Subject: gyroscopic tightrope toy for our science range

Hello,

We sell science toys through museum shops and want a gyroscopic unicycle for ages eight and up. It should ride by itself along a cord of 1 to 3 mm, and across a table, and stay upright only because something in it spins. Parents must see the physics, so keep the spinning part in view and light it up. The child should also be able to turn the toy into a spinning top on a point, by hand and without tools.

It runs on two AA cells, which our shops pack with it, for at least half an hour a set. On fresh cells it should be ready to let go within 30 seconds of switching on, and then cross a metre of cord in 40 seconds or less. Ready to ride it must fit a carton space of 110 mm each way. The whole set, with cells, may weigh 250 g.

Children will hold the wheel or the spinning part still, put cells in backwards and short the contacts. None of that may break it or make it dangerously hot. It will also fall off a cord strung a metre above the floor, many times. It has to pass IEC 62115 for electric toys and the usual mechanical toy tests.

We plan on 200,000 a year. The shelf price is about 20 euros, so we can pay about 5 euros ex works, cells excluded.

Our maker is a plastic toy factory with a small press shop. They accept moving side slides in three moulds at most, and assembly is at benches with hand presses and simple fixtures, not on an automatic line.

Please send us a proposal.

Kind regards,
Marijke

## Design

**What has to keep it up**

The toy stands on one line of contact, so the spin has to do what a second wheel would. I can lay the flywheel's axis along the wheel's axle or upright. Along the axle, a lean makes the toy yaw, and it steers itself off the cord. Upright, a lean becomes a slow circling, as in a top. It also suits the second way of playing. Sensors and a controlled reaction wheel would work too, but not for 5 euros. So I take an upright flywheel and no control.

How much spin does it need? I take 0.22 kg with its centre of mass 60 mm above the cord. The tipping moment is 0.22 × 9.81 × 0.06 = 0.13 N m per radian, and the inertia about the cord is about 9e-4 kg m². A top then stands from a spin of 2√(0.13 × 9e-4) = 0.022 kg m²/s.

The 250 g limit says to put the mass at the edge. Four steel rings, 78 × 66 × 2 mm, weigh 85 g and give 0.085 × (39² + 33²)/2 = 1.1e-4 kg m². With the plastic round them it comes to 1.2e-4, which stands from about 1,700 rpm. The same 85 g in an equally high stack 50 mm across would need well over 5,000 rpm, about three times as much, just to stand.

Going up to the 110 mm limit is no better. With the same guards the flywheel could be 95 mm across instead of 81, but air drag grows with about the fifth power of the diameter, so at the same speed it would more than double, and the motor has little to spare.

**One motor for spin and travel**

A second motor for the wheel adds 17 g, more wiring and a good part of the price. I use one brushed 130 motor, upright above the flywheel, with a long 2 mm shaft that carries the flywheel and ends in a worm. It should settle near 5,800 rpm, an estimate still to be tested. The flywheel and gears ask about 1.1 mN m, against 1.4 that the motor bears continuously. Half an hour is long enough to heat it through, so the continuous figure counts, not the 3.3 mN m it gives at the start.

The wheel must turn slowly. Spur gears alone would need three or four stages and still not turn the corner. The worm does both: 16:1 onto the worm wheel, then 24/10 and 48/10, which is 184:1. An idler of 22 teeth bridges the distance down to the wheel. The wheel is 30 mm across and has a V groove 3.5 mm deep and 4.6 wide at its mouth. A 3 mm cord sits with its centre 1 mm inside the rim, and on a table the two rims run flat.

At full speed the steel holds ½ × 1.1e-4 × 607² = 20 J. If a child grips the wheel, that energy goes into the teeth. A sprung dog clutch between worm wheel and pinion slips at about 5 mN m: 1.2 N at 2.1 mm, doubled by friction on 45° flanks. That lets some 50 mN m through to the wheel, where riding needs about 10.

**The stack between deck and frame**

The deck carries the motor between two cell trays, and the flywheel turns beneath it. A lower frame closes the stack on four posts and holds a bronze bush under the flywheel, so the shaft is held on both sides of the rotor. Without the bush, 100 g would hang from the motor's own bearings in every fall. The shaft floats 0.3 mm each way, and the flywheel rests on a nylon washer on the bush.

Deck and frame are narrow at the sides, where the rim stands out, so a guard of two 3.5 mm rails runs round each side. Above, an open cage of rods caps the motor and bears one eye, clamped round the front rod of its ring. The middle of the can stays bare to the air.

Six long quarter-turn keys hold cage, deck and frame, and two short ones close the wheel unit. Screws would need a driver and many turns each. The keys go in by hand, and a sloped bit draws a long stack shut; a short one keeps up to 0.4 mm of play. Only the two electrical covers have screws.

The wheel unit hangs in a bayonet under the frame: push in, turn 60°, and two tongues click. A cone for the top uses the same bayonet and stands at the same height. No wire crosses the joint.

**What the moulds and the price decide**

At 200,000 a year the plastic pieces are injection moulded, with most walls 1.1 to 1.5 mm thick. The body is ABS, which is cheap, tough, and can be glued and heat staked. Acetal gears run against nylon ones, and the last against the ABS wheel.

Only two moulds have side slides: the wheel's, for its groove, and the worm's, for its bore. The lips over the cells are formed through windows in the deck's floor, and the cage gets a stepped parting.

The flywheel's weight could be zinc die castings, but zinc is a sixth lighter in the same room and would have to be cast elsewhere. Stamped 2 mm steel suits the press shop. The rings go on crush ribs of a moulded carrier, each a quarter turn from the last, and a translucent rim covers their edges. The carrier's skirt is swaged over the rim, and the rotor is balanced to 1 g mm by drilling. That leaves 1e-6 × 607² = 0.4 N.

**Cells, lamps and misuse**

The cells lie one each side of the motor. A small board at the front holds the motor's plug, a resettable fuse against shorts beyond it and a converter for three white lamps, which shine down onto the flywheel. A diode protects the converter from reversed cells.

A held flywheel draws 1.2 A, the same as a normal start, so a fuse can't tell them apart. A thermal cut-out bonded to the motor opens at 60 °C instead. Five thin leads do the wiring, and two of them rise through a notch in the motor's pocket.

**Order at the bench**

Board, contacts, switch and motor go into the deck from above and are soldered there. Covers, cells and cage follow. The toy is then stood on its head with the shaft on an anvil, and the finished rotor is pressed on to the shaft's collar. Washer, guards and frame go on, four keys are turned, and the worm is pressed on last. The wheel unit is built separately and comes off whole for service. The flywheel doesn't come out without pulling the worm.

**Check against the request**

- Cord of 1 to 3 mm, and table: the groove and the flat rims fit them; that the toy keeps its balance there is to be tested.
- Size: met, at 95.5 wide, 94 deep and 98 high over guards, sockets and key heads, against 110.
- Mass: 225 g of the 250 by estimate, with cells and cone; not shown until the lids and covers are in.
- Ready in 30 s: to be tested. Twice the standing speed should take 1.2e-4 × 356 rad/s ÷ 2 mN m = 21 s.
- A metre in 40 s: to be tested. At 5,800 rpm a thin cord at the groove's root gives 2π × 11.5 × 31.5/60 = 38 mm/s, or 26 s. But the wheel is geared to the flywheel, which is still gathering speed when the toy is let go. With 20 teeth on the worm wheel a metre would take 33 s at full speed, and the first one 40 s or a little more. The 16 teeth save at least 33 s ÷ 5 = 6.6 s of that, for a little more load on the motor, which leaves about 34 s. Rechargeable cells at about 4,400 rpm take 35 s at full speed.
- Half an hour on two AA cells: met for charge, as 0.55 A × 0.5 h is under 0.3 Ah and an alkaline AA gives over 1 Ah. That the motor stays below its cut-out's 60 °C has to be tested.
- Change to a top without tools: met, by a push and a 60° turn of the bayonet.
- Spinning part in view: met, in the 15.4 mm between deck and frame. Lit: not shown, as the lamps reach the carrier under the deck and the rim gets only stray light; they must move out over the rim.
- Misuse and IEC 62115: missed, and the rest is to be tested. With both cells reversed the motor runs backwards and the lamps stay dark. A short straight across the cells' contacts bypasses the fuse. Each tray must get a screwed lid over the cell and its contacts, so changing cells will take a screwdriver. Where the lid's screws bite, and how lid and cell come out past the cage's ring, has to be worked out.
- Falls from a metre: missed where the eye strikes first, otherwise to be tested. Two eyes beside the ring would need stalks: a 2.8 mm rod with a 15.6 mm lever, from the eye's centre to the middle of the ring's rod, takes 40 MPa, about where ABS yields, × 2.16 mm³ ÷ 15.6 = 5.5 N. That is 2.5 times the toy's own weight, so a fall would snap it. The ring's front rod is straight for 16 mm, which is room for one eye without a stalk. This rod is 3.2 mm thick and spans 19.6 mm between the legs, so at its middle it takes at least 40 × 3.2 mm³ × 4 ÷ 19.6 = 26 N, or 12 times the toy's weight. But stopping a metre's fall at that force takes 1000 ÷ 11 = 91 mm, which the rod can't give. The eye must be set back, or sturdier pieces must stand out past it.
- Side slides: met, two moulds of three.
- 5 euros: not costed. One motor, no control, stamped rings and ABS serve it, but the maker must price it all, lids and covers included.
- Bench assembly: not shown. Hand presses do the press fits, but balancing each rotor takes a measuring machine, which the maker must agree to.

There are three more weaknesses, and all stay open. The flywheel has no brake and coasts after switching off, so its covers must keep fingers out until it stops. Its smooth rim can be touched at front and rear, and by a small finger between the guards' rails, which leave 8 mm. The rim can drag a finger against a post, so the need to pass the mechanical toy tests is missed: clear covers that leave no gap for a finger must replace the guards. Their shape round the posts, and above and below the rim, has to be worked out. The mechanical toy tests must judge them, their drag has to be tested, and their mass, with the lids', must stay within the 25 g left. The wheel's teeth are open to dust, and the gear housing must reach round them.

The model that follows has neither the covers nor the lids yet. It can't be released until the flywheel is covered and its rim lit, the wheel's teeth are enclosed, the cells have lids and the eye is out of harm's way.

design.py (build123d, millimetres) builds the pieces and their assembly, and ends with product, the parts list, where each made piece names the folder of its shop programs. Its other words: bodies: what moves as one, the first standing still; joins: how the copies of a body hold; joints: a tree, each at 0 in the pose drawn; holds_by: the pair that keeps a setting, or hand, or load; stops: copies that meet at the end of a range; couples: gears, screws, belts and cables; rolls: how it runs on the floor; cables: drawn only; order: each copy with the way it comes from, and how far; show: about six seconds of the product at work; set: formed after fitting; along: threaded on before the wire is fixed; beside: lies by the product; yearly: how many are made in a year; spec: the ratings, loads, sizes and flows of such a product; turn: leaves its place by turning; drives: what moves each axis; balances: it walks, flies, swims or balances. Part 1 of 2:

FILE: design.py
"""Gyroscopic tightrope unicycle: one motor spins the flywheel and, through a worm and spur gears, drives the wheel."""

import math

from build123d import *


# Moulding and fits
WALL, THIN_WALL, RIB = 1.4, 1.2, 1.0
DRAFT, SHUT_OFF = 0.7, 4.0  # degrees a side; the second where the mould shuts on itself
ROOT_R, RIB_ROOT_R = 0.6, 0.4  # inside corners of walls and bosses, and of ribs
LEAD_IN, LAND = 0.3, 2.5  # a land is the length of a seat that has no draft
TIGHT, CRUSH, SLIP, RUN, WIDE = 0.05, 0.2, 0.1, 0.2, 0.6  # on the diameter; crush is what a rib, key or knurl gives up
END_PLAY, STACK_PLAY = 0.15, 0.3  # at each end of a hub, and where three pieces' lengths add up

# Heights above the floor
FRAME_LOW, FRAME_TOP = 43.2, 47.2
DECK_TOP = 64.0
DECK_LOW = DECK_TOP - WALL
POST_SEAM = (FRAME_LOW + DECK_TOP) / 2
CAGE_Z, CAP_LOW, CAP_TOP, SLEEVE_TOP, CROWN_TOP = 85.9, 82.3, 91.3, 92.4, 93.6

# Posts and sockets stand on one circle; angles count from the front
RING_R = 46.0
POST_ANGLE, GUARD_ANGLE, LEG_ANGLE = 31.0, 40.7, 18.5
POST_D, SOCKET_D, SOCKET_H, WEB_W = 7.8, 6.5, 4.0, 3.0
SHOULDER_W, SHOULDER_L, SHOULDER_H = 7.6, 2.4, 0.4  # where the cage's sockets meet the deck's edge
SPIGOT_D, SPIGOT_H = 5.7, 0.9

# Quarter-turn keys
KEY_D, KEY_HEAD_D, KEY_HEAD_H, KEY_COLLAR_H, KEY_T, KEY_BLEND_R, KEY_EDGE_R = 3.4, 6.0, 5.4, 1.0, 1.8, 1.1, 0.4
KEY_BIT_L, KEY_BIT_H, KEY_SLOT_PLAY = 4.9, 1.4, 0.25
KEY_RAMP_H = 0.4  # more than the lengths of a key and its two pieces can stray together
KEY_LEAF_T, KEY_LEAF_W, KEY_LEAF_X, KEY_SLIT_W = 1.05, 1.5, 0.45, 0.55  # the detent's leaf
KEY_PIP_D, KEY_PIP_H, KEY_PIP_Z = 1.4, 0.35, 8.0
LONG_GRIP = DECK_TOP - FRAME_LOW

# Lower frame
FRAME_R, FRAME_HALF_W, FRAME_DISC_R = 45.0, 29.2, 32.0
FRAME_UNDER = FRAME_TOP - WALL
PAD_D, PAD_H, PAD_AT = 4.6, 0.2, (15.3, 39.0)
MIDDLE_PAD, MIDDLE_PAD_Y = (2.4, 3.0), 41.5

# Bayonet under the frame, the same for wheel unit and cone: push in, and turn until two tongues click behind the ears
BAYONET_D, BAYONET_DEPTH, BAYONET_TURN, PILOT_D = 45.0, 3.0, 60.0, 8.0
EAR_R, EAR_W, EAR_T, LEDGE_RAMP = 25.4, 16.0, 1.6, (3.0, 0.6)
TONGUE_ROOT, TONGUE_W, TONGUE_SLOT_W, CLICK_W, CLICK_H = 12.0, 3.0, 1.0, 1.7, 0.7
EAR_ROOM_R, CLICK_Y = EAR_R + RUN, -(EAR_W + SLIP + CLICK_W) / 2
LEDGE_Y = (CLICK_Y + TONGUE_W / 2 + TONGUE_SLOT_W, EAR_W / 2 + SLIP)

# Deck and trays; cells are AA, IEC LR6
DECK_R, DECK_DISC_R = 43.6, 38.5
TRAY_X, TRAY_W, TRAY_L, TRAY_H, TRAY_SIDE_H = 20.0, 18.2, 58.0, 14.5, 10.7
TRAY_SHOULDER_R, TRAY_CORNER_R, TRAY_RISE, TRAY_NOTCH_R, TRAY_EDGE_R = 4.4, 2.2, 3.6, 4.0, 0.4
BAY_W, BAY_L, SLIT_W = TRAY_W - 2 * WALL, TRAY_L - 2 * WALL, 2.0
LIP_L, LIP_H, LIP_Z, LIP_GAP = 12.0, 0.9, 11.0, 12.9  # the lips clear the thickest cell, 14.5, and catch the thinnest, 13.7, by 0.4 each
LIP_WINDOW_W, LIP_WINDOW_L = 2.7, 14.4
CELL_D, CELL_L, CELL_PIP_D, CELL_PIP_H = 14.3, 50.3, 5.1, 1.2
CRADLE_D, CRADLE_LOW, CRADLE_Y, CRADLE_H, CRADLE_ROOT_R = 14.5, 0.4, 13.0, 6.0, 0.3  # the cradles also brace the side walls
CELL_H = CRADLE_LOW + CELL_D / 2

# Contacts and their springs
CONTACT_T, CONTACT_BEND_R = 0.3, 0.3
LEAF_W, LEAF_H, FOOT_W, FOOT_FROM, FOOT_TO, CONTACT_CORNER_R = 8.0, 11.8, 13.6, 0.9, 7.2, 0.6
FORK_W, FORK_R = 6.4, 1.2  # the gap in a foot, under the cell
STUD_D, STUD_HOLE_D, STUD_HEAD_D, STUD_HEAD_H, STUD_AT = 1.4, 1.55, 2.6, 0.6, (4.9, 5.2)
TAG_X, TAG_LOW, TAG_H, TAG_HOLE_D, TAG_PIN_W, TAG_PIN_LOW = 11.8, 2.2, 2.2, 0.8, 1.2, 0.7
TAG_HOLE_AT = (TAG_X - TAG_HOLE_D / 2, TAG_LOW + TAG_H / 2)
SPRING_D, SPRING_WIRE, SPRING_COILS, SPRING_FREE = 5.0, 0.45, 3, 7.5
SPRING_FITTED = BAY_L - CELL_L - 2 * CONTACT_T

# Motor, size 130, with a long shaft
MOTOR_D, MOTOR_FLATS, MOTOR_L, MOTOR_NOSE_D, MOTOR_NOSE_H, MOTOR_TAIL_D, MOTOR_TAIL_H = 20.1, 15.1, 25.0, 6.15, 1.7, 10.0, 2.3
MOTOR_Z, MOTOR_EDGE_R = CAP_TOP - WALL - STACK_PLAY - MOTOR_L, 1.0
MOTOR_TAG, MOTOR_TAG_X, MOTOR_TAG_Z = (2.0, 1.1, 1.6), 5.4, 22.2
SHAFT_D, SHAFT_TOP = 2.0, 93.8
SHAFT_FLAT, KNURL_Z, KNURL_L, COLLAR_D, COLLAR_H = 1.6, 53.5, 5.5, 4.0, 1.5
KNURL_RIDGES, KNURL_BORE = 8, 1.98  # the bore centres on the smooth shaft or pin, and the knurl grips it
MOTOR_RIB_X, MOTOR_RIB_H, TAIL_RIBS, MOTOR_PIP_AT = 3.6, 6.0, 3, (6.6, 3.6)  # crush ribs and pips that grip the can
CUTOUT, CUTOUT_LEAD_X = (5.4, 2.4, 13.5), 1.2  # thermal cut-out on the can's rear flat
LEAD_NOTCH_X, LEAD_NOTCH_W = 5.8, 3.0
BUSH_D, BUSH_L, BUSH_FLANGE_D, BUSH_FLANGE_H, BUSH_RIBS, BUSH_CRUSH = 4.0, 3.0, 6.0, 0.6, 6, 0.09
WASHER_D, WASHER_BORE, WASHER_T = 5.0, 2.2, 0.3

# Cage and eye; the eye is clamped round the ring's front rod
CAP_W, CAP_L, CAP_CORNER_R, CAP_EDGE_R, CROWN_D = 23.0, 20.4, 3.0, 2.6, 14.0
SLEEVE_Y, SLEEVE_WEB_W = 14.0, 5.4
SLEEVE_LOW = DECK_TOP + TRAY_SIDE_H
ROD_D, LEG_D, ARCH_D, ROD_BLEND_R = 3.2, 3.1, 2.8, 0.6
CORNER, CORNER_R, RAIL_X = (10.2, 29.2), 3.0, 15.0
ARCH_RISE, KNEE_Z, KNEE_R, LEG_SOCKET_TOP = 4.9, 68.8, 3.0, 67.0
EYE_AT, EYE_D, EYE_FACE = (0, -CORNER[1], CAGE_Z), 13.0, 4.6
EYE_PEG_D, EYE_PEG_L, EYE_BOSS_GAP = 2.0, 6.4, 1.9

# Guards
RAIL_D, RAIL_PITCH, UPRIGHT_D, UPRIGHT_ANGLE, UPRIGHT_BLEND_R = 3.5, 11.6, 3.2, 13.0, 0.8
GUARD_POST_D, GUARD_PEG_D, GUARD_PEG_L, DIMPLE_D, DIMPLE_DEPTH = 3.9, 3.3, 3.4, 1.0, 1.2
GUARD_H = DECK_LOW - FRAME_TOP - SLIP
GUARD_Z = DECK_LOW - GUARD_H / 2

# Covers, lamp board and switch
COVER_R, COVER_HALF_W, COVER_H, COVER_EDGE_R, COVER_TONGUE_Y = 38.3, 20.0, 6.4, 1.6, 25.7
SCREW_D, SCREW_L, SCREW_HEAD_D, SCREW_HEAD_H, SCREW_PILOT_D, SCREW_BOSS_D, SCREW_AT = 1.7, 6.0, 3.2, 1.4, 1.35, 3.8, (8.0, 22.8)
COVER_FLANGE_Z, COVER_FLANGE_Y = 3.6, 20.4
BOARD_R, BOARD_HALF_W, BOARD_WING_Y, BOARD_TAB_X, BOARD_TAB_Y, BOARD_INSIDE_R, BOARD_T, BOARD_H = 36.7, 16.0, -29.5, 10.3, -25.0, 0.6, 1.0, 1.0
BOARD_REST_D, BOARD_REST_AT, BOARD_PEG_D, BOARD_PEG_AT, BOARD_PIN_HOLE_D = 1.6, (14.8, -30.7), 1.6, (5.7, -34.0), 1.6
LAMP_R, LAMP_ANGLES, LAMP_HOLE_D, LAMP_WINDOW, LAMP_WINDOW_R = 34.8, (-19.0, 0.0, 19.0), 1.8, (7.0, 4.0), 35.6
PLUG_SEAT, PLUG, PLUG_KEY, PLUG_PITCH, PLUG_Y = (4.2, 4.5, 1.55), (2.8, 3.5, 1.25), (3.4, 0.8), 1.2, -28.0  # Molex Pico-EZmate, two poles
SWITCH, SWITCH_Y, KNOB, KNOB_OUT, SWITCH_TRAVEL, LUG, LUG_PITCH = (11.0, 5.0, 5.0), 33.5, 3.0, 5.5, 2.5, (0.6, 2.6, 1.4), 3.0
KNOB_NOTCH_W, KNOB_NOTCH_H = KNOB + SWITCH_TRAVEL + 4 * RUN, (SWITCH[2] + KNOB) / 2 + RUN
LEAD_D, LEAD_BEND_R, CROSSING_H = 0.8, 2.6, 19.6

# Flywheel
FLY_R, FLY_LOW, FLY_H, FLY_BAND_H, FLY_FLOOR = 40.5, 48.8, 10.9, 10.7, 1.5
FLY_HOLES, FLY_HOLE_D, FLY_HOLE_R = 6, 17.0, 22.0
TRIM_HOLES, TRIM_HOLE_D, TRIM_HOLE_R = 12, 3.0, 36.2  # the weights are drilled through these, to balance the flywheel
FLY_HUB_D, FLY_HUB_LOW, FLY_RIB_H, FLY_GUSSET_R = 5.6, FRAME_TOP + BUSH_FLANGE_H + WASHER_T, 2.8, 14.0
WEIGHTS, WEIGHT_D, WEIGHT_BORE, WEIGHT_T, WEIGHT_KEYS, WEIGHT_KEY_W, WEIGHT_KEY_R = 4, 78.0, 66.0, 2.0, 4, 3.0, 0.6
PILOT_RIBS, PILOT_RIB_D, PILOT_RIB_BITE, BEAD_W, BEAD_H = 12, 1.4, 0.2, 1.0, 0.7  # the draft leaves 0.1 of the bite at the lowest weight
SKIRT_R, SKIRT_ROOT_R = (WEIGHT_BORE - WIDE - RUN) / 2, 0.3  # the outer root ends inside the bore of the top weight

# Gear train: 16 x 24/10 x 48/10 = 184 to 1. Only the wheel's teeth are in view
MODULE, PRESSURE_ANGLE, SHIFT, BACKLASH = 0.5, 20.0, 0.25, 0.1
WORM_WHEEL_TEETH, PINION_TEETH, MIDDLE_TEETH, IDLER_TEETH, WHEEL_TEETH = 16, 10, 24, 22, 48
WORM_D, WORM_L, WORM_LEAD = 5.0, 5.5, math.pi * MODULE  # the worm ends below the frame's pilot
PIN_D, PIN_L, PIN_KNURL_L, GEAR_BORE, GEAR_HUB_D = 2.0, 16.0, 1.5, 2.1, 3.95  # the pins' knurled ends are pressed into the housing
WHEEL_R, WHEEL_W, GROOVE_R, GROOVE_W, WHEEL_RIM_R, WHEEL_WEB, WHEEL_DISH_R = 15.0, 6.6, 11.5, 4.6, 10.0, (-2.6, -1.2), 1.5
MIDDLE_Z = 33.1  # the wheel is centred under the spin axis, and the middle gear stands straight above it

# Wheel unit, along the axle from the groove's middle
DRUM_X, CHEEK_X, SEAM_X, BACK_X = -9.3, -7.0, 1.3, 5.9
CHEEK_IN, BACK_IN = CHEEK_X + THIN_WALL, BACK_X - THIN_WALL
FIRST_MESH, LAST_MESH, WORM_MESH = (-7.4, -5.9), (-5.4, -3.8), (-1.2, 1.2)
GEAR_HUB_X, WHEEL_HUB_X, AXLE_SEAT_X, PIN_FLOOR = 2.0, 3.6, -4.0, 0.9
GATE_ROOM, HUB_ROOM_D, THRUST_RING_D, THRUST_RIB_L = 0.75, 5.2, 7.5, 4.7  # the gated ends of the wheel's and the idler's hubs run free
DRUM_R, CHEEK_TIP_R, CHEEK_SHOULDER, AXLE_BOSS_D, AXLE_RIB_W, AXLE_RIB_X = 12.3, 3.8, (16.4, -5.0), 5.6, 3.2, -8.5
BOSS_D, MIDDLE_BOSS_D, MIDDLE_BOSS_H, IDLER_BOSS_H, WORM_BOSS_H, DRUM_EDGE_R = 4.4, 5.2, 1.4, 0.95, 1.4, 0.6
CROSS_Y, CROSS_D, CROSS_END_X = 17.3, 7.4, 6.5
NECK_HALF_L, FLANGE_T, GUSSET_H = 15.9, 1.8, 4.6
BRACE_T, BRACE_H, BRACE_AT, BRACE_ANGLE = 1.4, 4.6, 2.0, 20.0  # ribs outside the far cheek
SHORT_GRIP = CROSS_END_X - DRUM_X

# Slip clutch between the worm wheel and its pinion: 1.2 N on dogs of 45 degrees pass 5 mN m, which is 50 mN m at the wheel
CLUTCH_X, CLUTCH_D, DOG_H, DOG_TOP, DOG_ANGLE = -2.6, 6.4, 0.8, 0.4, 45.0
CLUTCH_SPRING_D, CLUTCH_WIRE, CLUTCH_COILS, CLUTCH_FREE = 3.4, 0.3, 3, 4.7  # the pin guides all of its free length
CLUTCH_SEAT_X = WORM_MESH[1] + WASHER_T
CLUTCH_FITTED = BACK_IN - CLUTCH_SEAT_X

# Cone for use as a top; it lies beside the toy
CONE_D, CONE_ANGLE, CONE_TIP_R, CONE_AT = BAYONET_D - RUN, 65.0, 1.2, (80.0, -45.0)

SLOPE, SHUT_SLOPE = math.tan(math.radians(DRAFT)), math.tan(math.radians(SHUT_OFF))
ON_BASE = (Align.CENTER, Align.CENTER, Align.MIN)


def corners(x, y):
    return [(x, -y), (-x, -y), (-x, y), (x, y)]


def on_ring(angle):
    return corners(RING_R * math.sin(math.radians(angle)), RING_R * math.cos(math.radians(angle)))


def apart(teeth, other):
    return MODULE * (teeth + other) / 2


def crossing(a, ra, b, rb):
    """The point ra from a and rb from b, left of the line from a to b."""
    gap = math.dist(a, b)
    turn = math.atan2(b[1] - a[1], b[0] - a[0]) + math.acos((ra**2 + gap**2 - rb**2) / (2 * ra * gap))
    return (a[0] + ra * math.cos(turn), a[1] + ra * math.sin(turn))


POSTS, GUARD_SOCKETS, LEG_SOCKETS = on_ring(POST_ANGLE), on_ring(GUARD_ANGLE), on_ring(LEG_ANGLE)
SLEEVES = [(0, -SLEEVE_Y), (0, SLEEVE_Y)]
CONTACTS = [Location((x, y, 0), (0, 0, 0 if y < 0 else 180)) for x, y in corners(TRAY_X, BAY_L / 2)]
BOARD_PEGS, BOARD_RESTS, BOARD_PINS = ([(-x, y), (x, y)] for x, y in (BOARD_PEG_AT, BOARD_REST_AT, (TRAY_X - TAG_X, (CONTACT_T - BAY_L) / 2)))
LAMP_TURNS = [Rotation(0, 0, angle) for angle in LAMP_ANGLES]

# The wheel unit is drawn about the middle gear's pin: X is the toy's y, Y its z, Z its x
WORM_GAP = (WORM_D + MODULE * WORM_WHEEL_TEETH) / 2
MIDDLE_AT, AXLE_AT = (0, 0), (0, WHEEL_R - MIDDLE_Z)
WORM_WHEEL_AT = (-WORM_GAP, math.sqrt(apart(PINION_TEETH, MIDDLE_TEETH) ** 2 - WORM_GAP**2))
IDLER_AT = crossing(MIDDLE_AT, apart(PINION_TEETH, IDLER_TEETH), AXLE_AT, apart(IDLER_TEETH, WHEEL_TEETH))
GEAR_PINS, BOSS_HEIGHTS = [WORM_WHEEL_AT, MIDDLE_AT, IDLER_AT], [WORM_BOSS_H, MIDDLE_BOSS_H, IDLER_BOSS_H]
PINS = [(at, DRUM_X - height + PIN_FLOOR) for at, height in zip(GEAR_PINS, BOSS_HEIGHTS)] + [(AXLE_AT, AXLE_RIB_X + PIN_FLOOR)]  # each with the x of its end in the housing
CROSS_SLEEVES = [(-CROSS_Y, 0), (CROSS_Y, 0)]
NECK_TOP = FRAME_UNDER - MIDDLE_Z
WORM_MESH_H = WORM_LEAD  # the worm wheel's height above the worm's lower end
WORM_Z = MIDDLE_Z + WORM_WHEEL_AT[1] - WORM_MESH_H


# Features that many pieces share
def turned(profile, places=((0, 0),), mode=Mode.ADD):
    """Revolves an outline of (radius, z) about an upright axis at each place."""
    with BuildSketch(Plane.XZ) as section:
        Polygon(*profile, align=None)
    body = revolve(section.sketch, Axis.Z, mode=Mode.PRIVATE)
    with Locations(*places):
        add(body, mode=mode)


def boss(places, d, root, tip, edge=0.0, mode=Mode.ADD, slope=SLOPE):
    """A drafted round from z = root to z = tip, its far edge broken."""
    r, way = d / 2 - abs(tip - root) * slope, math.copysign(1, tip - root)
    end = [(r, tip - way * edge), (r - edge, tip)] if edge else [(r, tip)]
    turned([(0, root), (d / 2, root), *end, (0, tip)], places, mode)


def edges_at(part, *points):
    """The edge nearest to each point (x, y, z), and its twin on -X."""
    return list(dict.fromkeys(part.edges().sort_by_distance((side * x, y, z))[0] for x, y, z in points for side in (-1, 1)))


def footed(features, root, radius=ROOT_R):
    """Walls, ribs or bosses that stand on a plate at z = root, with their roots rounded into it."""
    way = math.copysign(1, features.center().Z - root)
    with BuildPart() as part:
        add(features)
        with Locations((0, 0, root - way * WALL / 2)):
            plate = Box(4 * RING_R, 4 * RING_R, WALL)
        roots = part.edges().filter_by_position(Axis.Z, root - TIGHT, root + TIGHT)
        fillet(roots.filter_by(lambda edge: math.hypot(edge.center().X, edge.center().Y) < RING_R), radius)
        add(plate, mode=Mode.SUBTRACT)
    return part.part


def footed_boss(places, d, root, tip, edge=0.0, plate=None):
    """A boss with a rounded root. Where it overhangs its plate, the rounding ends at that outline."""
    with BuildPart() as one:
        boss([(0, 0)], d, root, tip, edge)
    with BuildPart() as bosses:
        with Locations(*places):
            add(footed(one.part, root))
        if plate:
            with BuildSketch(Plane.XY.offset(root)):
                add(plate)
                with Locations(*places):
                    Circle(d / 2)
            extrude(amount=2 * (tip - root), mode=Mode.INTERSECT)
    return bosses.part


def bore(places, d, mouth, floor, land=None):
    """A hole with a lead-in at its mouth. With a land it has its size for that length only, and opens with draft beyond."""
    way = math.copysign(1, floor - mouth)
    start = mouth + way * LEAD_IN
    end = [(d / 2, start + way * land), (d / 2 + (abs(floor - start) - land) * SLOPE, floor)] if land else [(d / 2, floor)]
    turned([(0, mouth), (d / 2 + LEAD_IN, mouth), (d / 2, start), *end, (0, floor)], places, Mode.SUBTRACT)


def block(places, width, length, root, tip, mode=Mode.ADD):
    """A drafted rib or pocket from z = root to z = tip."""
    with BuildSketch(Plane.XY.offset(root)) as plan:
        with Locations(*places):
            Rectangle(width, length)
    extrude(plan.sketch, abs(tip - root), dir=(0, 0, math.copysign(1, tip - root)), taper=DRAFT, mode=mode)


def crush_ribs(d, count, root, tip):
    """Ribs in a bore on the axis, which leave the diameter d free, and grip what enters at z = tip."""
    boss(PolarLocations((d + RIB) / 2, count, 90).local_locations, RIB, root, tip, LEAD_IN, slope=0)


def keyhole(places, mouth, waist, floor, turn):
    """A way for a key: a bore that guides its shank at the waist and is drafted from there, with a slot at the angle turn for its bit."""
    r = (KEY_D + SLIP) / 2
    high, low = min(waist + LAND / 2, mouth - LEAD_IN), max(waist - LAND / 2, floor)
    mouth_r, floor_r = r + (mouth - LEAD_IN - high) * SLOPE, r + (low - floor) * SLOPE
    profile = [(0, mouth), (mouth_r + LEAD_IN, mouth), (mouth_r, mouth - LEAD_IN), (r, high), (r, low), (floor_r, floor), (0, floor)]
    turned(list(dict.fromkeys(profile)), places, Mode.SUBTRACT)
    for end in {mouth, floor} - {waist}:
        play = KEY_SLOT_PLAY + 2 * abs(end - waist) * SLOPE
        with BuildSketch(Plane.XY.offset(end)) as slots:
            with Locations(*places):
                SlotOverall(KEY_BIT_L + play, KEY_T + play, rotation=turn)
        extrude(slots.sketch, abs(end - waist), dir=(0, 0, waist - end), taper=DRAFT, mode=Mode.SUBTRACT)


def pip_grooves(places, start, collar, turn):
    """Grooves in a key's way, from its open end at z = start to just past the pip of a key whose collar is at z = collar."""
    way = math.copysign(1, collar - KEY_PIP_Z - start)
    length = abs(collar - KEY_PIP_Z - start) + KEY_PIP_D
    grown = 2 * length * SLOPE
    with BuildSketch(Plane.XY.offset(start)) as grooves:
        with Locations(*places):
            SlotOverall(KEY_D + 2 * KEY_PIP_H + KEY_SLOT_PLAY + grown, KEY_PIP_D + grown, rotation=turn)
    extrude(grooves.sketch, length, dir=(0, 0, way), taper=DRAFT, mode=Mode.SUBTRACT)


def rod(path, d):
    """A round rod along a line, an arc or a wire."""
    with BuildSketch(Plane(path @ 0, z_dir=path % 0)) as section:
        Circle(d / 2)
    sweep(section.sketch, path)


def round_pin(d, length, edge):
    with BuildPart() as pin:
        Cylinder(d / 2, length, align=ON_BASE)
        chamfer(pin.edges().filter_by(GeomType.CIRCLE), edge)
    return pin.part


def plate_outline(radius, half_width, disc_radius):
    """Deck and lower frame: a round with two flats, and a smaller round that stands out of these."""
    with BuildSketch() as plan:
        Circle(radius)
        Rectangle(2 * half_width, 3 * radius, mode=Mode.INTERSECT)
        Circle(disc_radius)
    return plan.sketch


def socket_webs():
    """The webs from each post to the guard's socket beside it."""
    with BuildSketch() as plan:
        for post, socket in zip(POSTS, GUARD_SOCKETS):
            middle = (Vector(post) + Vector(socket)) / 2
            with Locations(middle):
                Rectangle(math.dist(post, socket), WEB_W, rotation=math.degrees(math.atan2(socket[1] - post[1], socket[0] - post[0])))
    return plan.sketch


def foot_outline(radius):
    """A round with the bayonet's two ears, on X."""
    with BuildSketch() as plan:
        root = EAR_W / 2 + EAR_R * SLOPE
        Polygon((0, -root), (EAR_R, -EAR_W / 2), (EAR_R, EAR_W / 2), (0, root), (-EAR_R, EAR_W / 2), (-EAR_R, -EAR_W / 2), align=None)
        Circle(EAR_R, mode=Mode.INTERSECT)
        Circle(radius)
    return plan.sketch


def bayonet_outline(grown):
    """The room that a foot sweeps from its way in to its stop."""
    half, reach = LEDGE_Y[1] + grown, 2 * EAR_R
    way_in = [Vector(x, -half).rotate(Axis.Z, -BAYONET_TURN) for x in (0, reach)]
    with BuildSketch() as plan:
        with PolarLocations(0, 2):
            Polygon(*way_in, (reach, half), (0, half), align=None)
        Circle(EAR_ROOM_R + grown, mode=Mode.INTERSECT)
        Circle(BAYONET_D / 2 + grown)
    return plan.sketch


def teeth(count, shift):
    """An involute gear's outline, with a tooth on +X."""
    pitch_r = MODULE * count / 2
    base_r = pitch_r * math.cos(math.radians(PRESSURE_ANGLE))
    root_r, tip_r = pitch_r - MODULE * (1.25 - shift), pitch_r + MODULE * (1 + shift)
    thick = MODULE * (math.pi / 2 + 2 * shift * math.tan(math.radians(PRESSURE_ANGLE))) - BACKLASH / 2
    involute = lambda r: math.tan(a := math.acos(min(base_r / r, 1))) - a
    half = lambda r: thick / (2 * pitch_r) + involute(pitch_r) - involute(r)
    at = lambda r, angle: (r * math.cos(angle), r * math.sin(angle))
    start_r, step = max(base_r, root_r), 2 * math.pi / count
    radii = [start_r + (tip_r - start_r) * k / 3 for k in range(4)]
    with BuildSketch() as outline:
        with BuildLine():
            for middle in (k * step for k in range(count)):
                for side in (-1, 1):
                    Spline([at(r, middle + side * half(r)) for r in radii])
                    if root_r < start_r:
                        Line(at(root_r, middle + side * half(root_r)), at(start_r, middle + side * half(start_r)))
                ThreePointArc([at(tip_r, middle + side * half(tip_r)) for side in (-1, 0, 1)])
                ThreePointArc(at(root_r, middle + half(root_r)), at(root_r, middle + step / 2), at(root_r, middle + step - half(root_r)))
        make_face()
    return outline.sketch


def gear(count, shift, low, high):
    extrude(Plane.XY.offset(low) * teeth(count, shift), high - low, dir=(0, 0, 1))


# Body
def round_bayonet(section, inner_r, outer_r):
    """A section, drawn in (y, z), between two radii on each side of the bayonet."""
    with BuildPart() as side:
        extrude(Plane.YZ * section, 2 * EAR_R, dir=(1, 0, 0))
        turned([(inner_r, -EAR_R), (outer_r, -EAR_R), (outer_r, EAR_R), (inner_r, EAR_R)], [Rotation(0, 0, 90)], Mode.INTERSECT)
    return [side.part, side.part.rotate(Axis.Z, 180)]


def ledge_section(back):
    """From a ledge's face, with the ramp that draws the ear up, to the level z = back."""
    (start, stop), (run, rise), face = LEDGE_Y, LEDGE_RAMP, -WALL - EAR_T - TIGHT
    with BuildSketch() as section:
        Polygon((start, back), (start, face - rise), (start + run, face), (stop + WALL / 2, face), (stop + WALL / 2, back), align=None)
    return section.sketch


def bayonet_slots():
    """Through the frame's plate: a window over each ledge, and the slot round each tongue."""
    with BuildSketch() as window:
        with Locations((0, CLICK_Y)):
            Rectangle(2 * EAR_R, LEDGE_Y[1] - CLICK_Y, align=Align.MIN)
        Circle(BAYONET_D / 2, mode=Mode.SUBTRACT)
    with BuildSketch() as tongue:
        with Locations((0, CLICK_Y)):
            Rectangle(2 * EAR_R, TONGUE_W)
        Circle(EAR_ROOM_R - TONGUE_SLOT_W, mode=Mode.INTERSECT)
    with BuildSketch() as slots:
        with Locations((TONGUE_ROOT, CLICK_Y)):
            Rectangle(EAR_R, TONGUE_W + 2 * TONGUE_SLOT_W, align=(Align.MIN, Align.CENTER))
        add(window.sketch)
        add(tongue.sketch, mode=Mode.SUBTRACT)
        add(slots.sketch_local.rotate(Axis.Z, 180))
        add(bayonet_outline(0), mode=Mode.INTERSECT)
    return slots.sketch


def make_lower_frame():
    """Origin on the spin axis, in the top face."""
    low, under, seam = FRAME_LOW - FRAME_TOP, -WALL, POST_SEAM - FRAME_TOP
    outline = plate_outline(FRAME_R, FRAME_HALF_W, FRAME_DISC_R)
    with BuildPart() as frame:
        extrude(outline, -low, dir=(0, 0, -1), taper=DRAFT)
        # Ribs
        with BuildSketch(Plane.XY.offset(low)):
            add(plate_outline(FRAME_R - WALL, FRAME_HALF_W - WALL, FRAME_DISC_R - WALL))
            for angle in (0, POST_ANGLE, 90, -POST_ANGLE):
                Rectangle(RIB, 2 * RING_R, rotation=angle, mode=Mode.SUBTRACT)
            add(bayonet_outline(WALL / 2), mode=Mode.SUBTRACT)
        extrude(amount=under - low, taper=DRAFT, mode=Mode.SUBTRACT)
        extrude(socket_webs(), -low, dir=(0, 0, -1), taper=DRAFT)
        boss(POSTS, POST_D, 0, low, LEAD_IN)
        boss(POSTS, POST_D, 0, seam, SLIP)
        boss(GUARD_SOCKETS, SOCKET_D, 0, low, LEAD_IN)
        boss(corners(*PAD_AT), PAD_D, 0, PAD_H)
        block([(0, side * MIDDLE_PAD_Y) for side in (-1, 1)], *MIDDLE_PAD, 0, PAD_H)
        # Split spigots, which enter the deck's posts and line the bush up with the motor
        boss(POSTS, SPIGOT_D, seam, seam + SPIGOT_H, LEAD_IN)
        block(POSTS, KEY_T + WIDE, POST_D, seam + SPIGOT_H, seam, Mode.SUBTRACT)
        keyhole(POSTS, seam + SPIGOT_H, 0, low, 90)
        # The bayonet's wall, ledges and tongues, and the pilot that centres the wheel unit on the worm
        for grown, taper, mode in ((WALL, DRAFT, Mode.ADD), (0, -DRAFT, Mode.SUBTRACT)):
            extrude(Plane.XY.offset(under) * bayonet_outline(grown), BAYONET_DEPTH, dir=(0, 0, -1), taper=taper, mode=mode)
        extrude(bayonet_slots(), WALL, dir=(0, 0, -1), mode=Mode.SUBTRACT)
        add(round_bayonet(ledge_section(under - BAYONET_DEPTH), BAYONET_D / 2 + SLIP, EAR_ROOM_R + WALL / 2))
        with BuildSketch(mode=Mode.PRIVATE) as click:
            with Locations(Location((CLICK_Y, under), 180)):
                Trapezoid(CLICK_W, CLICK_H, 45, align=(Align.CENTER, Align.MIN))
        add(round_bayonet(click.sketch, BAYONET_D / 2 + SLIP, EAR_ROOM_R - TONGUE_SLOT_W - SLIP))
        boss([(0, 0)], PILOT_D, under, low, 2 * LEAD_IN, slope=0)
        bore(GUARD_SOCKETS, GUARD_PEG_D + RUN, 0, low, LEAD_IN)
        # Ribbed seat for the bush, which the flywheel keeps down on its flange
        bore([(0, 0)], BUSH_D + RUN, 0, low, LEAD_IN)
        crush_ribs(BUSH_D - BUSH_CRUSH, BUSH_RIBS, low, 0)
    return frame.part


def tray():
    """The right-hand tray about its own middle, with a slit for a contact's tag at each end of its inner wall."""
    grown = 2 * TRAY_H * SLOPE
    with BuildPart() as part:
        with BuildSketch() as plan:
            Rectangle(TRAY_W, TRAY_L)
            fillet(plan.vertices().sort_by_distance((TRAY_W, TRAY_L, 0))[0], TRAY_CORNER_R)
        extrude(amount=TRAY_H, taper=DRAFT)
        with BuildSketch(Plane.XY.offset(TRAY_H)) as bay:
            Rectangle(BAY_W + grown, BAY_L + grown)
            fillet(bay.vertices().sort_by_distance((TRAY_W, TRAY_L, 0))[0], TRAY_CORNER_R - WALL)
            with Locations([(-BAY_W / 2, side * (BAY_L + grown - SLIT_W) / 2) for side in (-1, 1)]):
                Rectangle(4 * WALL, SLIT_W)
        extrude(amount=TRAY_H, dir=(0, 0, -1), taper=DRAFT, mode=Mode.SUBTRACT)
        with BuildSketch(Plane.XZ) as end_view:
            with Locations((0, TRAY_H / 2)):
                Rectangle(TRAY_W + SLIP, TRAY_H)
            fillet(end_view.vertices().group_by(Axis.Y)[-1], TRAY_SHOULDER_R)
        extrude(amount=TRAY_L, both=True, mode=Mode.INTERSECT)
        fillet(part.faces().sort_by(Axis.Y)[0].edges().sort_by(Axis.Z)[1:], TRAY_EDGE_R)
        with BuildSketch(Plane.YZ):
            front, rear = -BAY_L / 2 + SLIP, TRAY_L / 2 - TRAY_RISE
            Polygon((front, TRAY_SIDE_H), (rear, TRAY_SIDE_H), (rear + WALL, TRAY_H), (front, TRAY_H), align=None)
        extrude(amount=TRAY_W, both=True, mode=Mode.SUBTRACT)
        # The inner wall stays level up to its slits, where fingers lift the cell
        with Locations((-BAY_W / 2, 0, TRAY_SIDE_H)):
            Box(4 * WALL, BAY_L - SLIT_W, TRAY_H, align=ON_BASE, mode=Mode.SUBTRACT)
        with BuildSketch(Plane.XZ):
            tip, root, top = LIP_GAP / 2, TRAY_W / 2 - RUN, LIP_Z + LIP_H
            Polygon((tip, TRAY_SIDE_H), (root, TRAY_SIDE_H), (root, top), (tip + LIP_H / 2, top), (tip, top - LIP_H / 2), align=None)
            mirror(about=Plane.YZ)
        extrude(amount=LIP_L / 2, both=True)
    return part.part


def cradle():
    """A rib across a tray, with a bed for the cell"""
    with BuildPart() as rib:
        block([(0, 0)], BAY_W + WALL, RIB + RUN, 0, CRADLE_H)
    with BuildPart() as part:
        add(footed(rib.part, 0, CRADLE_ROOT_R))
        with Locations((0, 0, CRADLE_LOW + CRADLE_D / 2)):
            Cylinder(CRADLE_D / 2, 3 * RIB, rotation=(90, 0, 0), mode=Mode.SUBTRACT)
    return part.part


def lip_windows():
    """The rooms under the trays' lips, open to the deck's underside. Their three sides that stand free in the bay are shut-offs."""
    outer = BAY_W / 2 + 2 * TRAY_H * SLOPE
    with BuildPart() as room:
        for rise in (0, WALL + LIP_Z):
            with BuildSketch(Plane.XY.offset(rise - WALL)):
                with Locations((outer - rise * SLOPE, 0)):
                    Rectangle(LIP_WINDOW_W - rise * (SLOPE + SHUT_SLOPE), LIP_WINDOW_L - 2 * rise * SHUT_SLOPE, align=(Align.MAX, Align.CENTER))
        loft(ruled=True)
    return [Location((x, 0), turn) * room.part for x in (-TRAY_X, TRAY_X) for turn in (0, 180)]


def make_deck(staked=True):
    """Origin on the spin axis, in the top face. As moulded, before staking, the contacts' studs have no heads."""
    under, seam, seat = -WALL, POST_SEAM - DECK_TOP, MOTOR_Z - DECK_TOP
    pocket_y = (MOTOR_FLATS + RUN + WALL) / 2
    outline, one_tray = plate_outline(DECK_R, TRAY_X + TRAY_W / 2 + RUN, DECK_DISC_R), tray()
    with BuildPart() as walls:
        add(one_tray.moved(Location((TRAY_X, 0))))
        add(one_tray.moved(Location((TRAY_X, 0))).mirror(Plane.YZ))
        # Motor pocket between the trays, tied to the bosses for the cage's keys
        block([(0, -pocket_y), (0, pocket_y)], 2 * TRAY_X - TRAY_W + WALL, WALL, 0, TRAY_SIDE_H)
        fillet(walls.edges(Select.NEW).filter_by(Axis.Z, tolerance=2 * DRAFT), ROOT_R)
        block([(LEAD_NOTCH_X, -pocket_y)], LEAD_NOTCH_W, 2 * WALL, TRAY_SIDE_H, 0, Mode.SUBTRACT)
        block([(0, side * (pocket_y + WALL)) for side in (-1, 1)], WALL, 2 * WALL, 0, TRAY_SIDE_H)
    with BuildPart() as deck:
        add(footed(walls.part, 0))
        extrude(outline, TRAY_H, mode=Mode.INTERSECT)
        extrude(outline, -WALL)
        extrude(socket_webs(), -WALL)
        add(footed_boss(POSTS, POST_D, under, seam, SLIP, outline + socket_webs()))
        boss(POSTS, POST_D, under, 0, RUN)
        boss(GUARD_SOCKETS, SOCKET_D, under, under + SOCKET_H, RUN)
        boss(LEG_SOCKETS, SOCKET_D, under, LEG_SOCKET_TOP - DECK_TOP, RUN)
        shoulders = [Rotation(0, 0, math.degrees(math.atan2(y, x))) * Location((DECK_R, 0)) for x, y in LEG_SOCKETS]
        block(shoulders, SHOULDER_L, SHOULDER_W, under, SHOULDER_H)
        with BuildSketch(Plane.XZ.offset(TRAY_L / 2 + SLIP)):
            with Locations((TRAY_X + TRAY_W / 2 - LEAD_IN, TRAY_H + TRAY_NOTCH_R / 2)):
                Circle(TRAY_NOTCH_R)
        extrude(amount=-2 * WALL, mode=Mode.SUBTRACT)
        add(lip_windows(), mode=Mode.SUBTRACT)
        with Locations(corners(TRAY_X, CRADLE_Y)):
            add(cradle())
        add(footed_boss(SLEEVES, POST_D, 0, TRAY_SIDE_H, SLIP))
        boss([(0, 0)], MOTOR_NOSE_D + 2 * WALL, 0, seat)
        block([(0, 0)], 2 * TRAY_X - TRAY_W + WALL, RIB, 0, seat)
        # The motor is pressed in by its nose and between four ribs; a slot takes the cut-out that is bonded to its rear flat
        bore([(0, 0)], MOTOR_NOSE_D - SLIP, seat, under)
        boss(corners(MOTOR_RIB_X, (MOTOR_FLATS - CRUSH + RIB) / 2), RIB, 0, MOTOR_RIB_H, LEAD_IN)
        block([(0, MOTOR_FLATS / 2)], CUTOUT[0] + WIDE, 2 * CUTOUT[1] + WIDE, TRAY_SIDE_H, 0, Mode.SUBTRACT)
        ledge = SLEEVE_TOP - LONG_GRIP - DECK_TOP
        boss(SLEEVES, POST_D - 2 * THIN_WALL, under, ledge, mode=Mode.SUBTRACT)
        keyhole(SLEEVES, TRAY_SIDE_H, ledge, ledge, 90)
        keyhole(POSTS, 0, under, seam, 90)
        pip_grooves(POSTS, seam, 0, 0)
        boss(POSTS, SPIGOT_D + SLIP, seam, seam + SPIGOT_H + RUN, mode=Mode.SUBTRACT)
        bore(GUARD_SOCKETS, GUARD_PEG_D - TIGHT, under, under + SOCKET_H, GUARD_PEG_L)
        bore(LEG_SOCKETS, LEG_D + RUN, LEG_SOCKET_TOP - DECK_TOP, under, LAND)
        # Seats of board and switch, lamp windows, and bosses for the covers' screws
        boss([*BOARD_RESTS, (0, PLUG_Y)], BOARD_REST_D, 0, BOARD_H)
        boss(BOARD_PEGS, BOARD_PEG_D + RIB, 0, BOARD_H)
        boss(BOARD_PEGS, BOARD_PEG_D, BOARD_H, COVER_FLANGE_Z, LEAD_IN)
        add(footed_boss(corners(*SCREW_AT), SCREW_BOSS_D, 0, COVER_FLANGE_Z))
        bore(corners(*SCREW_AT), SCREW_PILOT_D, COVER_FLANGE_Z, under)
        with BuildSketch():
            with Locations((0, SWITCH_Y - RIB)):
                Rectangle(SWITCH[0] + RUN + 2 * RIB, SWITCH[1])
            with Locations((0, SWITCH_Y)):
                Rectangle(SWITCH[0] + RUN, SWITCH[1] + SLIP, mode=Mode.SUBTRACT)
        extrude(amount=RIB)
        with BuildSketch():
            with Locations([turn * Location((0, -LAMP_WINDOW_R)) for turn in LAMP_TURNS]):
                RectangleRounded(*LAMP_WINDOW, RIB)
        extrude(amount=under, mode=Mode.SUBTRACT)
        # Studs for the contacts
        studs = [place * Location((side * STUD_AT[0], STUD_AT[1])) for place in CONTACTS for side in (-1, 1)]
        r, head_r, head_top = STUD_D / 2, STUD_HEAD_D / 2, CONTACT_T + STUD_HEAD_H
        plain_top = CONTACT_T + STUD_HEAD_H * (head_r / r) ** 2
        end = [(r, CONTACT_T), (head_r, CONTACT_T), (head_r, head_top), (0, head_top)] if staked else [(r, plain_top), (0, plain_top)]
        turned([(0, 0), (r, 0), *end], studs)
    return deck.part


def make_guard():
    """Origin on the spin axis, half way between the rails; this one lies on +X."""
    span = 90 - GUARD_ANGLE
    ends = [(x, y) for x, y in GUARD_SOCKETS if x > 0]
    post_r, peg_r, shoulder = GUARD_POST_D / 2, GUARD_PEG_D / 2, GUARD_H / 2
    tip = shoulder + GUARD_PEG_L
    half = [(post_r, shoulder), (peg_r, shoulder), (peg_r, tip - LEAD_IN), (peg_r - LEAD_IN, tip), (0, tip)]
    with BuildPart() as guard:
        turned([(r, -z) for r, z in reversed(half)] + half, ends)
        for z in (-RAIL_PITCH / 2, RAIL_PITCH / 2):
            rod(Edge.make_circle(RING_R, Plane.XY.offset(z), -span, span), RAIL_D)
        with PolarLocations(RING_R, 2, -UPRIGHT_ANGLE, 4 * UPRIGHT_ANGLE):
            Cylinder(UPRIGHT_D / 2, RAIL_PITCH)
        fillet(guard.edges(Select.LAST).filter_by(GeomType.BSPLINE), UPRIGHT_BLEND_R)
        with BuildSketch(Plane.YZ.offset(ends[0][0] + post_r - DIMPLE_DEPTH)):
            with Locations(corners(abs(ends[0][1]), RAIL_PITCH / 2)):
                Circle(DIMPLE_D / 2)
        extrude(amount=GUARD_POST_D, mode=Mode.SUBTRACT)
    return guard.part


def side_rail(side):
    return Edge.make_three_point_arc((side * CORNER[0], -CORNER[1], 0), (side * RAIL_X, 0, 0), (side * CORNER[0], CORNER[1], 0))


def rail_x(y):
    rail = side_rail(1)
    return rail.arc_center.X + math.sqrt(rail.radius**2 - y**2)


def ring_path():
    """The middle line of the cage's ring of rods."""
    with BuildSketch() as plan:
        with BuildLine():
            for side in (-1, 1):
                Line((-CORNER[0], side * CORNER[1]), (CORNER[0], side * CORNER[1]))
                add(side_rail(side))
        make_face()
        fillet(plan.vertices(), CORNER_R)
    return plan.sketch.wire()


def leg_top():
    """The middle of one of the ring's corners."""
    x, y, _ = ring_path().edges().sort_by(SortBy.LENGTH)[0] @ 0.5
    return abs(x), abs(y)


def arch_points():
    """An arch from rail to rail through a sleeve, as (x, z)."""
    return [(-rail_x(SLEEVE_Y), 0), (0, ARCH_RISE), (rail_x(SLEEVE_Y), 0)]


def cage_rods():
    """The ring, with arches and legs blended into it."""
    foot = DECK_TOP - CAGE_Z + LEAD_IN
    branches = [(Edge.make_three_point_arc(*[(x, y, z) for x, z in arch_points()]), ARCH_D) for _, y in SLEEVES]
    for top, socket in zip(corners(*leg_top()), LEG_SOCKETS):
        with BuildLine() as leg:
            FilletPolyline((*top, 0), (*socket, KNEE_Z - CAGE_Z), (*socket, foot), radius=KNEE_R)
        branches.append((leg.wire(), LEG_D))
    with BuildPart() as rods:
        for path in ring_path().edges():
            rod(path, ROD_D)
        for path, d in branches:
            rod(path, d)
            fillet(rods.edges(Select.NEW), ROD_BLEND_R)
    return rods.part


def make_cage():
    """Origin on the spin axis, in the plane of the ring of rods."""
    low, top = CAP_LOW - CAGE_Z, CAP_TOP - CAGE_Z
    rods, cross_peg = cage_rods(), round_pin(EYE_PEG_D, EYE_PEG_L, LEAD_IN)
    with BuildPart() as cage:
        # Cap over the motor, with its crown and the sleeves for two keys
        with BuildSketch() as cap:
            RectangleRounded(CAP_W, CAP_L, CAP_CORNER_R)
        extrude(amount=top, taper=DRAFT)
        fillet(cage.edges().group_by(Axis.Z)[-1], CAP_EDGE_R)
        extrude(cap.sketch, -low, dir=(0, 0, -1), taper=DRAFT)
        for end in (low, top - RUN):
            block([(0, side * CAP_L / 2) for side in (-1, 1)], SLEEVE_WEB_W, 3 * WALL, 0, end)
        boss([(0, 0)], CROWN_D, top, CROWN_TOP - CAGE_Z, LEAD_IN)
        boss(SLEEVES, POST_D, 0, SLEEVE_TOP - CAGE_Z, RUN)
        boss(SLEEVES, POST_D, 0, SLEEVE_LOW - CAGE_Z, SLIP)
        with BuildSketch(Plane.XY.offset(low)):
            RectangleRounded(CAP_W - 2 * THIN_WALL, CAP_L - 2 * THIN_WALL, CAP_CORNER_R - THIN_WALL)
        room = extrude(amount=top - WALL - low, taper=DRAFT, mode=Mode.PRIVATE)
        add(room.fillet(MOTOR_EDGE_R, room.edges().group_by(Axis.Z)[-1]), mode=Mode.SUBTRACT)
        boss([(0, 0)], MOTOR_TAIL_D + RUN, CROWN_TOP - CAGE_Z, top - WALL, mode=Mode.SUBTRACT)
        # Ribs grip the motor's tail, lightly enough for a hand to lift the cage, and four pips press the can onto its seat
        can_top = MOTOR_Z + MOTOR_L - CAGE_Z
        crush_ribs(MOTOR_TAIL_D - SLIP, TAIL_RIBS, can_top + MOTOR_TAIL_H, top - WALL)
        boss(corners(*MOTOR_PIP_AT), RIB, top - WALL, can_top - CRUSH / 2, LEAD_IN)
        add(rods)
        keyhole(SLEEVES, SLEEVE_TOP - CAGE_Z, 0, SLEEVE_LOW - CAGE_Z, 90)
        pip_grooves(SLEEVES, SLEEVE_LOW - CAGE_Z, SLEEVE_TOP - CAGE_Z, 0)
        # The legs end in pegs
        foot = DECK_TOP - CAGE_Z
        turned([(0, foot), (LEG_D / 2 - LEAD_IN, foot), (LEG_D / 2, foot + LEAD_IN), (0, foot + LEAD_IN)], LEG_SOCKETS)
        # A peg across the front rod keeps the eye in its place
        with Locations(Location((0, -CORNER[1] - EYE_PEG_L / 2, 0), (-90, 0, 0))):
            add(cross_peg)
    return cage.part


def eye_half(face):
    """A half ball on +Z, flattened at the height face, with a notch along X for the ring's front rod."""
    r = EYE_D / 2
    with BuildPart() as half:
        with BuildSketch(Plane.XZ):
            Circle(r)
            Rectangle(r, face, align=Align.MIN, mode=Mode.INTERSECT)
            with BuildSketch(mode=Mode.SUBTRACT):
                Circle(r - THIN_WALL)
                Rectangle(r, face - THIN_WALL, align=Align.MIN, mode=Mode.INTERSECT)
        revolve(axis=Axis.Z)
        boss([(0, 0)], EYE_PEG_D + 2 * THIN_WALL, face - THIN_WALL / 2, EYE_BOSS_GAP)
        bore([(0, 0)], EYE_PEG_D + RUN, EYE_BOSS_GAP, face - THIN_WALL)
        with BuildSketch(Plane.YZ):
            Circle((ROD_D + SLIP) / 2)
        extrude(amount=r, both=True, mode=Mode.SUBTRACT)
    return half.part


def make_eye_front():
    return eye_half(EYE_FACE)


def make_eye_back():
    return eye_half(EYE_D / 2)


def key(grip):
    """Origin under the collar; the shank points to -Z, head and bit lie along X."""
    r, head_r = KEY_D / 2, KEY_HEAD_D / 2
    with BuildPart() as part:
        Cylinder(head_r, KEY_HEAD_H, align=ON_BASE)
        fillet(part.edges().group_by(Axis.Z)[-1], KEY_BLEND_R)
        with BuildSketch(Plane.YZ) as flanks:
            with Locations((KEY_T / 2, KEY_COLLAR_H)):
                Rectangle(KEY_HEAD_D, KEY_HEAD_H, align=Align.MIN)
            fillet(flanks.vertices().sort_by_distance((0, 0, 0))[0], KEY_BLEND_R)
            mirror(about=Plane.YZ)
        extrude(amount=KEY_HEAD_D, both=True, mode=Mode.SUBTRACT)
        fillet(part.edges().filter_by_position(Axis.Z, KEY_COLLAR_H - TIGHT, KEY_COLLAR_H + TIGHT).filter_by(GeomType.CIRCLE), KEY_EDGE_R)
        turned([(0, -grip), (r - LEAD_IN, -grip), (r, LEAD_IN - grip), (r, 0), (0, 0)])
        with BuildSketch(Plane.XY.offset(-grip)):
            SlotOverall(KEY_BIT_L, KEY_T)
        extrude(amount=-KEY_BIT_H)
        fillet(part.edges().group_by(Axis.Z)[0], 2 * LEAD_IN)
        # Each wing of the bit is a cam, which slopes from its flanks up to a crest and draws the stack together; a pip on a leaf of the shank keeps the key turned
        for side in (-1, 1):
            with BuildSketch(Plane.YZ.offset(side * (r - LEAD_IN))):
                Polygon((0, -grip), (KEY_T / 2, -grip - KEY_RAMP_H), (KEY_T / 2, -grip), align=None)
                mirror(about=Plane.YZ)
            extrude(amount=side * KEY_D, mode=Mode.SUBTRACT)
        with BuildSketch(Plane.XZ):
            with Locations((KEY_LEAF_X - KEY_SLIT_W, -grip / 2)):
                RectangleRounded(KEY_D, grip - 2 * RIB, KEY_SLIT_W / 2, align=(Align.MIN, Align.CENTER))
        extrude(amount=KEY_D, both=True, mode=Mode.SUBTRACT)
        with Locations((KEY_LEAF_X + KEY_LEAF_T / 2, 0, -grip / 2)):
            Box(KEY_LEAF_T, KEY_LEAF_W, grip - RIB)
        with Locations((r + KEY_PIP_H - KEY_PIP_D / 2, 0, -KEY_PIP_Z)):
            Sphere(KEY_PIP_D / 2, rotation=(0, 90, 0))
    return part.part


def make_long_key():
    return key(LONG_GRIP)


def make_short_key():
    return key(SHORT_GRIP)

def cover():
    """The orange bar at the front: origin on the spin axis, in the deck's face. It is open toward the trays, where its ends lean clear of their roots."""
    back, tongue_w = TRAY_L / 2 + RUN, 2 * TRAY_X - TRAY_W - 2 * RUN

    def shell(inset):
        with BuildPart() as solid:
            with BuildSketch() as plan:
                Circle(COVER_R - inset)
                Rectangle(2 * (COVER_HALF_W - inset), 2 * COVER_R, align=(Align.CENTER, Align.MAX), mode=Mode.INTERSECT)
                fillet(plan.vertices().group_by(Axis.Y)[0], 1.5 * COVER_EDGE_R - inset)
            extrude(amount=COVER_H - inset, taper=DRAFT)
            fillet(solid.edges().group_by(Axis.Z)[-1], COVER_EDGE_R - inset)
        return solid.part

    with BuildPart() as part:
        add(shell(0))
        add(shell(THIN_WALL), mode=Mode.SUBTRACT)
        with BuildSketch(Plane.XY.offset(COVER_H)):
            with Locations((0, -back)):
                Rectangle(3 * COVER_HALF_W, 2 * COVER_R, align=(Align.CENTER, Align.MIN))
        extrude(amount=COVER_H, dir=(0, 0, -1), taper=-SHUT_OFF, mode=Mode.SUBTRACT)
        with BuildSketch(Plane.XY.offset(COVER_H)):
            with Locations((0, -back)):
                Rectangle(tongue_w, 2 * (back - COVER_TONGUE_Y))
        extrude(amount=-THIN_WALL)
        # A low flange between the trays takes two screws from above
        with BuildSketch(Plane.XY.offset(COVER_FLANGE_Z)) as flange:
            with Locations((0, -COVER_TONGUE_Y)):
                Rectangle(tongue_w, COVER_TONGUE_Y - COVER_FLANGE_Y, align=(Align.CENTER, Align.MIN))
            fillet(flange.vertices().group_by(Axis.Y)[-1], COVER_EDGE_R)
            with Locations(corners(*SCREW_AT)[:2]):
                Circle((SCREW_D + STACK_PLAY) / 2, mode=Mode.SUBTRACT)
        extrude(amount=WALL)
        with BuildSketch(Plane.XY.offset(COVER_FLANGE_Z)):
            with Locations((0, -COVER_TONGUE_Y - THIN_WALL / 2)):
                Rectangle(tongue_w, THIN_WALL)
        extrude(amount=COVER_H - THIN_WALL - COVER_FLANGE_Z)
    return part.part


def make_lamp_cover():
    with BuildPart() as part:
        add(cover())
        boss(BOARD_RESTS, BOARD_REST_D, COVER_H - THIN_WALL, BOARD_H + BOARD_T)  # they hold the board down
    return part.part


def make_switch_cover():
    """The same bar for the rear, with a notch for the switch's knob"""
    with BuildPart() as part:
        add(cover())
        block([(0, -COVER_R)], KNOB_NOTCH_W, 4 * WALL, 0, KNOB_NOTCH_H, Mode.SUBTRACT)
    return part.part


def make_cone():
    """Origin in the mouth, whose two ears turn into the bayonet under the lower frame; the point is on +Z."""
    half_angle, r = math.radians(CONE_ANGLE / 2), CONE_D / 2
    apex = FRAME_UNDER + CONE_TIP_R * (1 / math.sin(half_angle) - 1)
    skirt = apex - r / math.tan(half_angle)
    lean = skirt * SLOPE
    with BuildPart() as cone:
        with BuildSketch(Plane.XZ) as section:
            Polygon((-r + lean, skirt), (-r, EAR_T), (r, EAR_T), (r - lean, skirt), (0, apex), align=None)
            fillet(section.vertices().group_by(Axis.Y)[-1], CONE_TIP_R)
            split(bisect_by=Plane.YZ)
        revolve(axis=Axis.Z)
        extrude(foot_outline(r), EAR_T, dir=(0, 0, 1))
        chamfer(cone.edges().group_by(Axis.Z)[0], LEAD_IN)
        inner_tip = apex - WALL / math.sin(half_angle) - RIB / math.tan(half_angle)
        turned([(0, 0), (r - WALL, 0), (r - WALL - 2 * lean, skirt - WALL / 3), (RIB, inner_tip), (0, inner_tip)], mode=Mode.SUBTRACT)
    return cone.part


# Flywheel
def make_flywheel_carrier(swaged=True):
    """Origin on the axis, level with the rim's underside. As moulded the skirt ends straight."""
    under, hub_low = FLY_FLOOR + WEIGHTS * WEIGHT_T, FLY_HUB_LOW - FLY_LOW
    top_r, bead_r, lean = WEIGHT_D / 2, SKIRT_R + BEAD_W, under * SLOPE
    inner_r = SKIRT_R - WALL + lean
    stock = BEAD_H * (bead_r**2 - SKIRT_R**2) / (SKIRT_R**2 - inner_r**2)
    end = [(SKIRT_R, BEAD_H), (bead_r, BEAD_H), (bead_r, 0), (inner_r, 0)] if swaged else [(SKIRT_R, -stock), (inner_r, -stock), (inner_r, 0)]
    with BuildPart() as spokes:
        with BuildSketch(Plane.XY.offset(under)):
            for k in range(FLY_HOLES // 2):
                Rectangle(2 * SKIRT_R - WALL, RIB + RUN, rotation=k * 360 / FLY_HOLES)
        extrude(amount=FLY_FLOOR - under, taper=DRAFT)
        boss([(0, 0)], FLY_HUB_D, under, FLY_FLOOR)
        fillet(spokes.edges(Select.NEW).filter_by(lambda edge: edge.bounding_box().size.Z > FLY_RIB_H), ROOT_R)
    with BuildPart() as disc:
        turned([(0, FLY_H), (top_r, FLY_H), (top_r, under), (SKIRT_R + lean, under), (SKIRT_R, FLY_FLOOR), *end, (SKIRT_R - WALL, under), (0, under)])
        fillet(disc.edges().group_by(Axis.Z)[-1], 2 * LEAD_IN)
        for root, radius in zip(disc.edges().filter_by(GeomType.CIRCLE).filter_by_position(Axis.Z, under - TIGHT, under + TIGHT).sort_by(SortBy.RADIUS), (ROOT_R, SKIRT_ROOT_R)):
            fillet(root, radius)
    with BuildPart() as carrier:
        add(footed(spokes.part, under, RIB_ROOT_R))
        turned([(0, FLY_FLOOR), (FLY_HUB_D / 2, FLY_FLOOR), (FLY_GUSSET_R, under - FLY_RIB_H), (SKIRT_R, under - FLY_RIB_H), (SKIRT_R, under), (0, under)], mode=Mode.INTERSECT)
        add(disc.part)
        boss([(0, 0)], FLY_HUB_D, under, hub_low)
        with BuildSketch(Plane.XY.offset(under)):
            with PolarLocations(FLY_HOLE_R, FLY_HOLES, 180 / FLY_HOLES):
                Circle(FLY_HOLE_D / 2)
            with PolarLocations(TRIM_HOLE_R, TRIM_HOLES):
                Circle(TRIM_HOLE_D / 2)
        extrude(amount=FLY_H - under, mode=Mode.SUBTRACT)
        # Crush ribs centre each weight by its bore, and are cut in the same steel as the hub's pin; the keys only drive
        ribs = PolarLocations(WEIGHT_BORE / 2 + PILOT_RIB_BITE - PILOT_RIB_D / 2, PILOT_RIBS, 180 / PILOT_RIBS)
        boss(ribs.locations, PILOT_RIB_D, under, FLY_FLOOR - SLIP, 2 * LEAD_IN)
        with BuildSketch(Plane.XY.offset(under)):
            with PolarLocations(WEIGHT_BORE / 2, WEIGHT_KEYS):
                RectangleRounded(WEIGHT_KEY_W - 2 * RUN, WEIGHT_KEY_W - SLIP, WEIGHT_KEY_R + CRUSH)
        extrude(amount=FLY_FLOOR + STACK_PLAY - under, taper=DRAFT)
        bore([(0, 0)], KNURL_BORE, FLY_H, hub_low)
    return carrier.part


def make_flywheel_rim():
    """The translucent band round the weights: the lamps shine down inside it, onto the carrier, and give it only stray light."""
    room, bore_r, rebate_r = (WEIGHT_D + WIDE) / 2, SKIRT_R + RUN / 2, SKIRT_R + BEAD_W + SLIP
    lean = FLY_BAND_H * SLOPE
    with BuildPart() as rim:
        turned([(rebate_r, 0), (FLY_R - lean - LEAD_IN, 0), (FLY_R - lean, LEAD_IN), (FLY_R, FLY_BAND_H), (room + lean, FLY_BAND_H), (room, FLY_FLOOR),
                (bore_r + LEAD_IN, FLY_FLOOR), (bore_r, FLY_FLOOR - LEAD_IN), (bore_r, BEAD_H), (rebate_r, BEAD_H)])
        fillet(rim.edges().filter_by(GeomType.CIRCLE).filter_by_position(Axis.Z, FLY_FLOOR, FLY_FLOOR).sort_by(SortBy.RADIUS)[-1], LEAD_IN)
    return rim.part


def make_weight_ring():
    with BuildPart() as ring:
        with BuildSketch():
            Circle(WEIGHT_D / 2)
            Circle(WEIGHT_BORE / 2, mode=Mode.SUBTRACT)
            with PolarLocations(WEIGHT_BORE / 2, WEIGHT_KEYS):
                RectangleRounded(WEIGHT_KEY_W, WEIGHT_KEY_W, WEIGHT_KEY_R, mode=Mode.SUBTRACT)
        extrude(amount=WEIGHT_T)
    return ring.part


# Wheel unit
def cheek_outline():
    with BuildSketch() as plan:
        with BuildLine():
            x, y = CHEEK_SHOULDER
            tip = CenterArc(AXLE_AT, CHEEK_TIP_R, 220, 100)
            Polyline(tip @ 1, (x, y), (x, 0), (NECK_HALF_L, 0), (NECK_HALF_L, NECK_TOP), (-NECK_HALF_L, NECK_TOP), (-NECK_HALF_L, 0), (-x, 0), (-x, y), tip @ 0)
        make_face()
    return plan.sketch


def drum_outline(inset, top):
    with BuildSketch() as plan:
        Circle(DRUM_R - inset)
        split(bisect_by=Plane.XZ)
        Rectangle(2 * (DRUM_R - inset), top, align=(Align.CENTER, Align.MIN))
    return plan.sketch
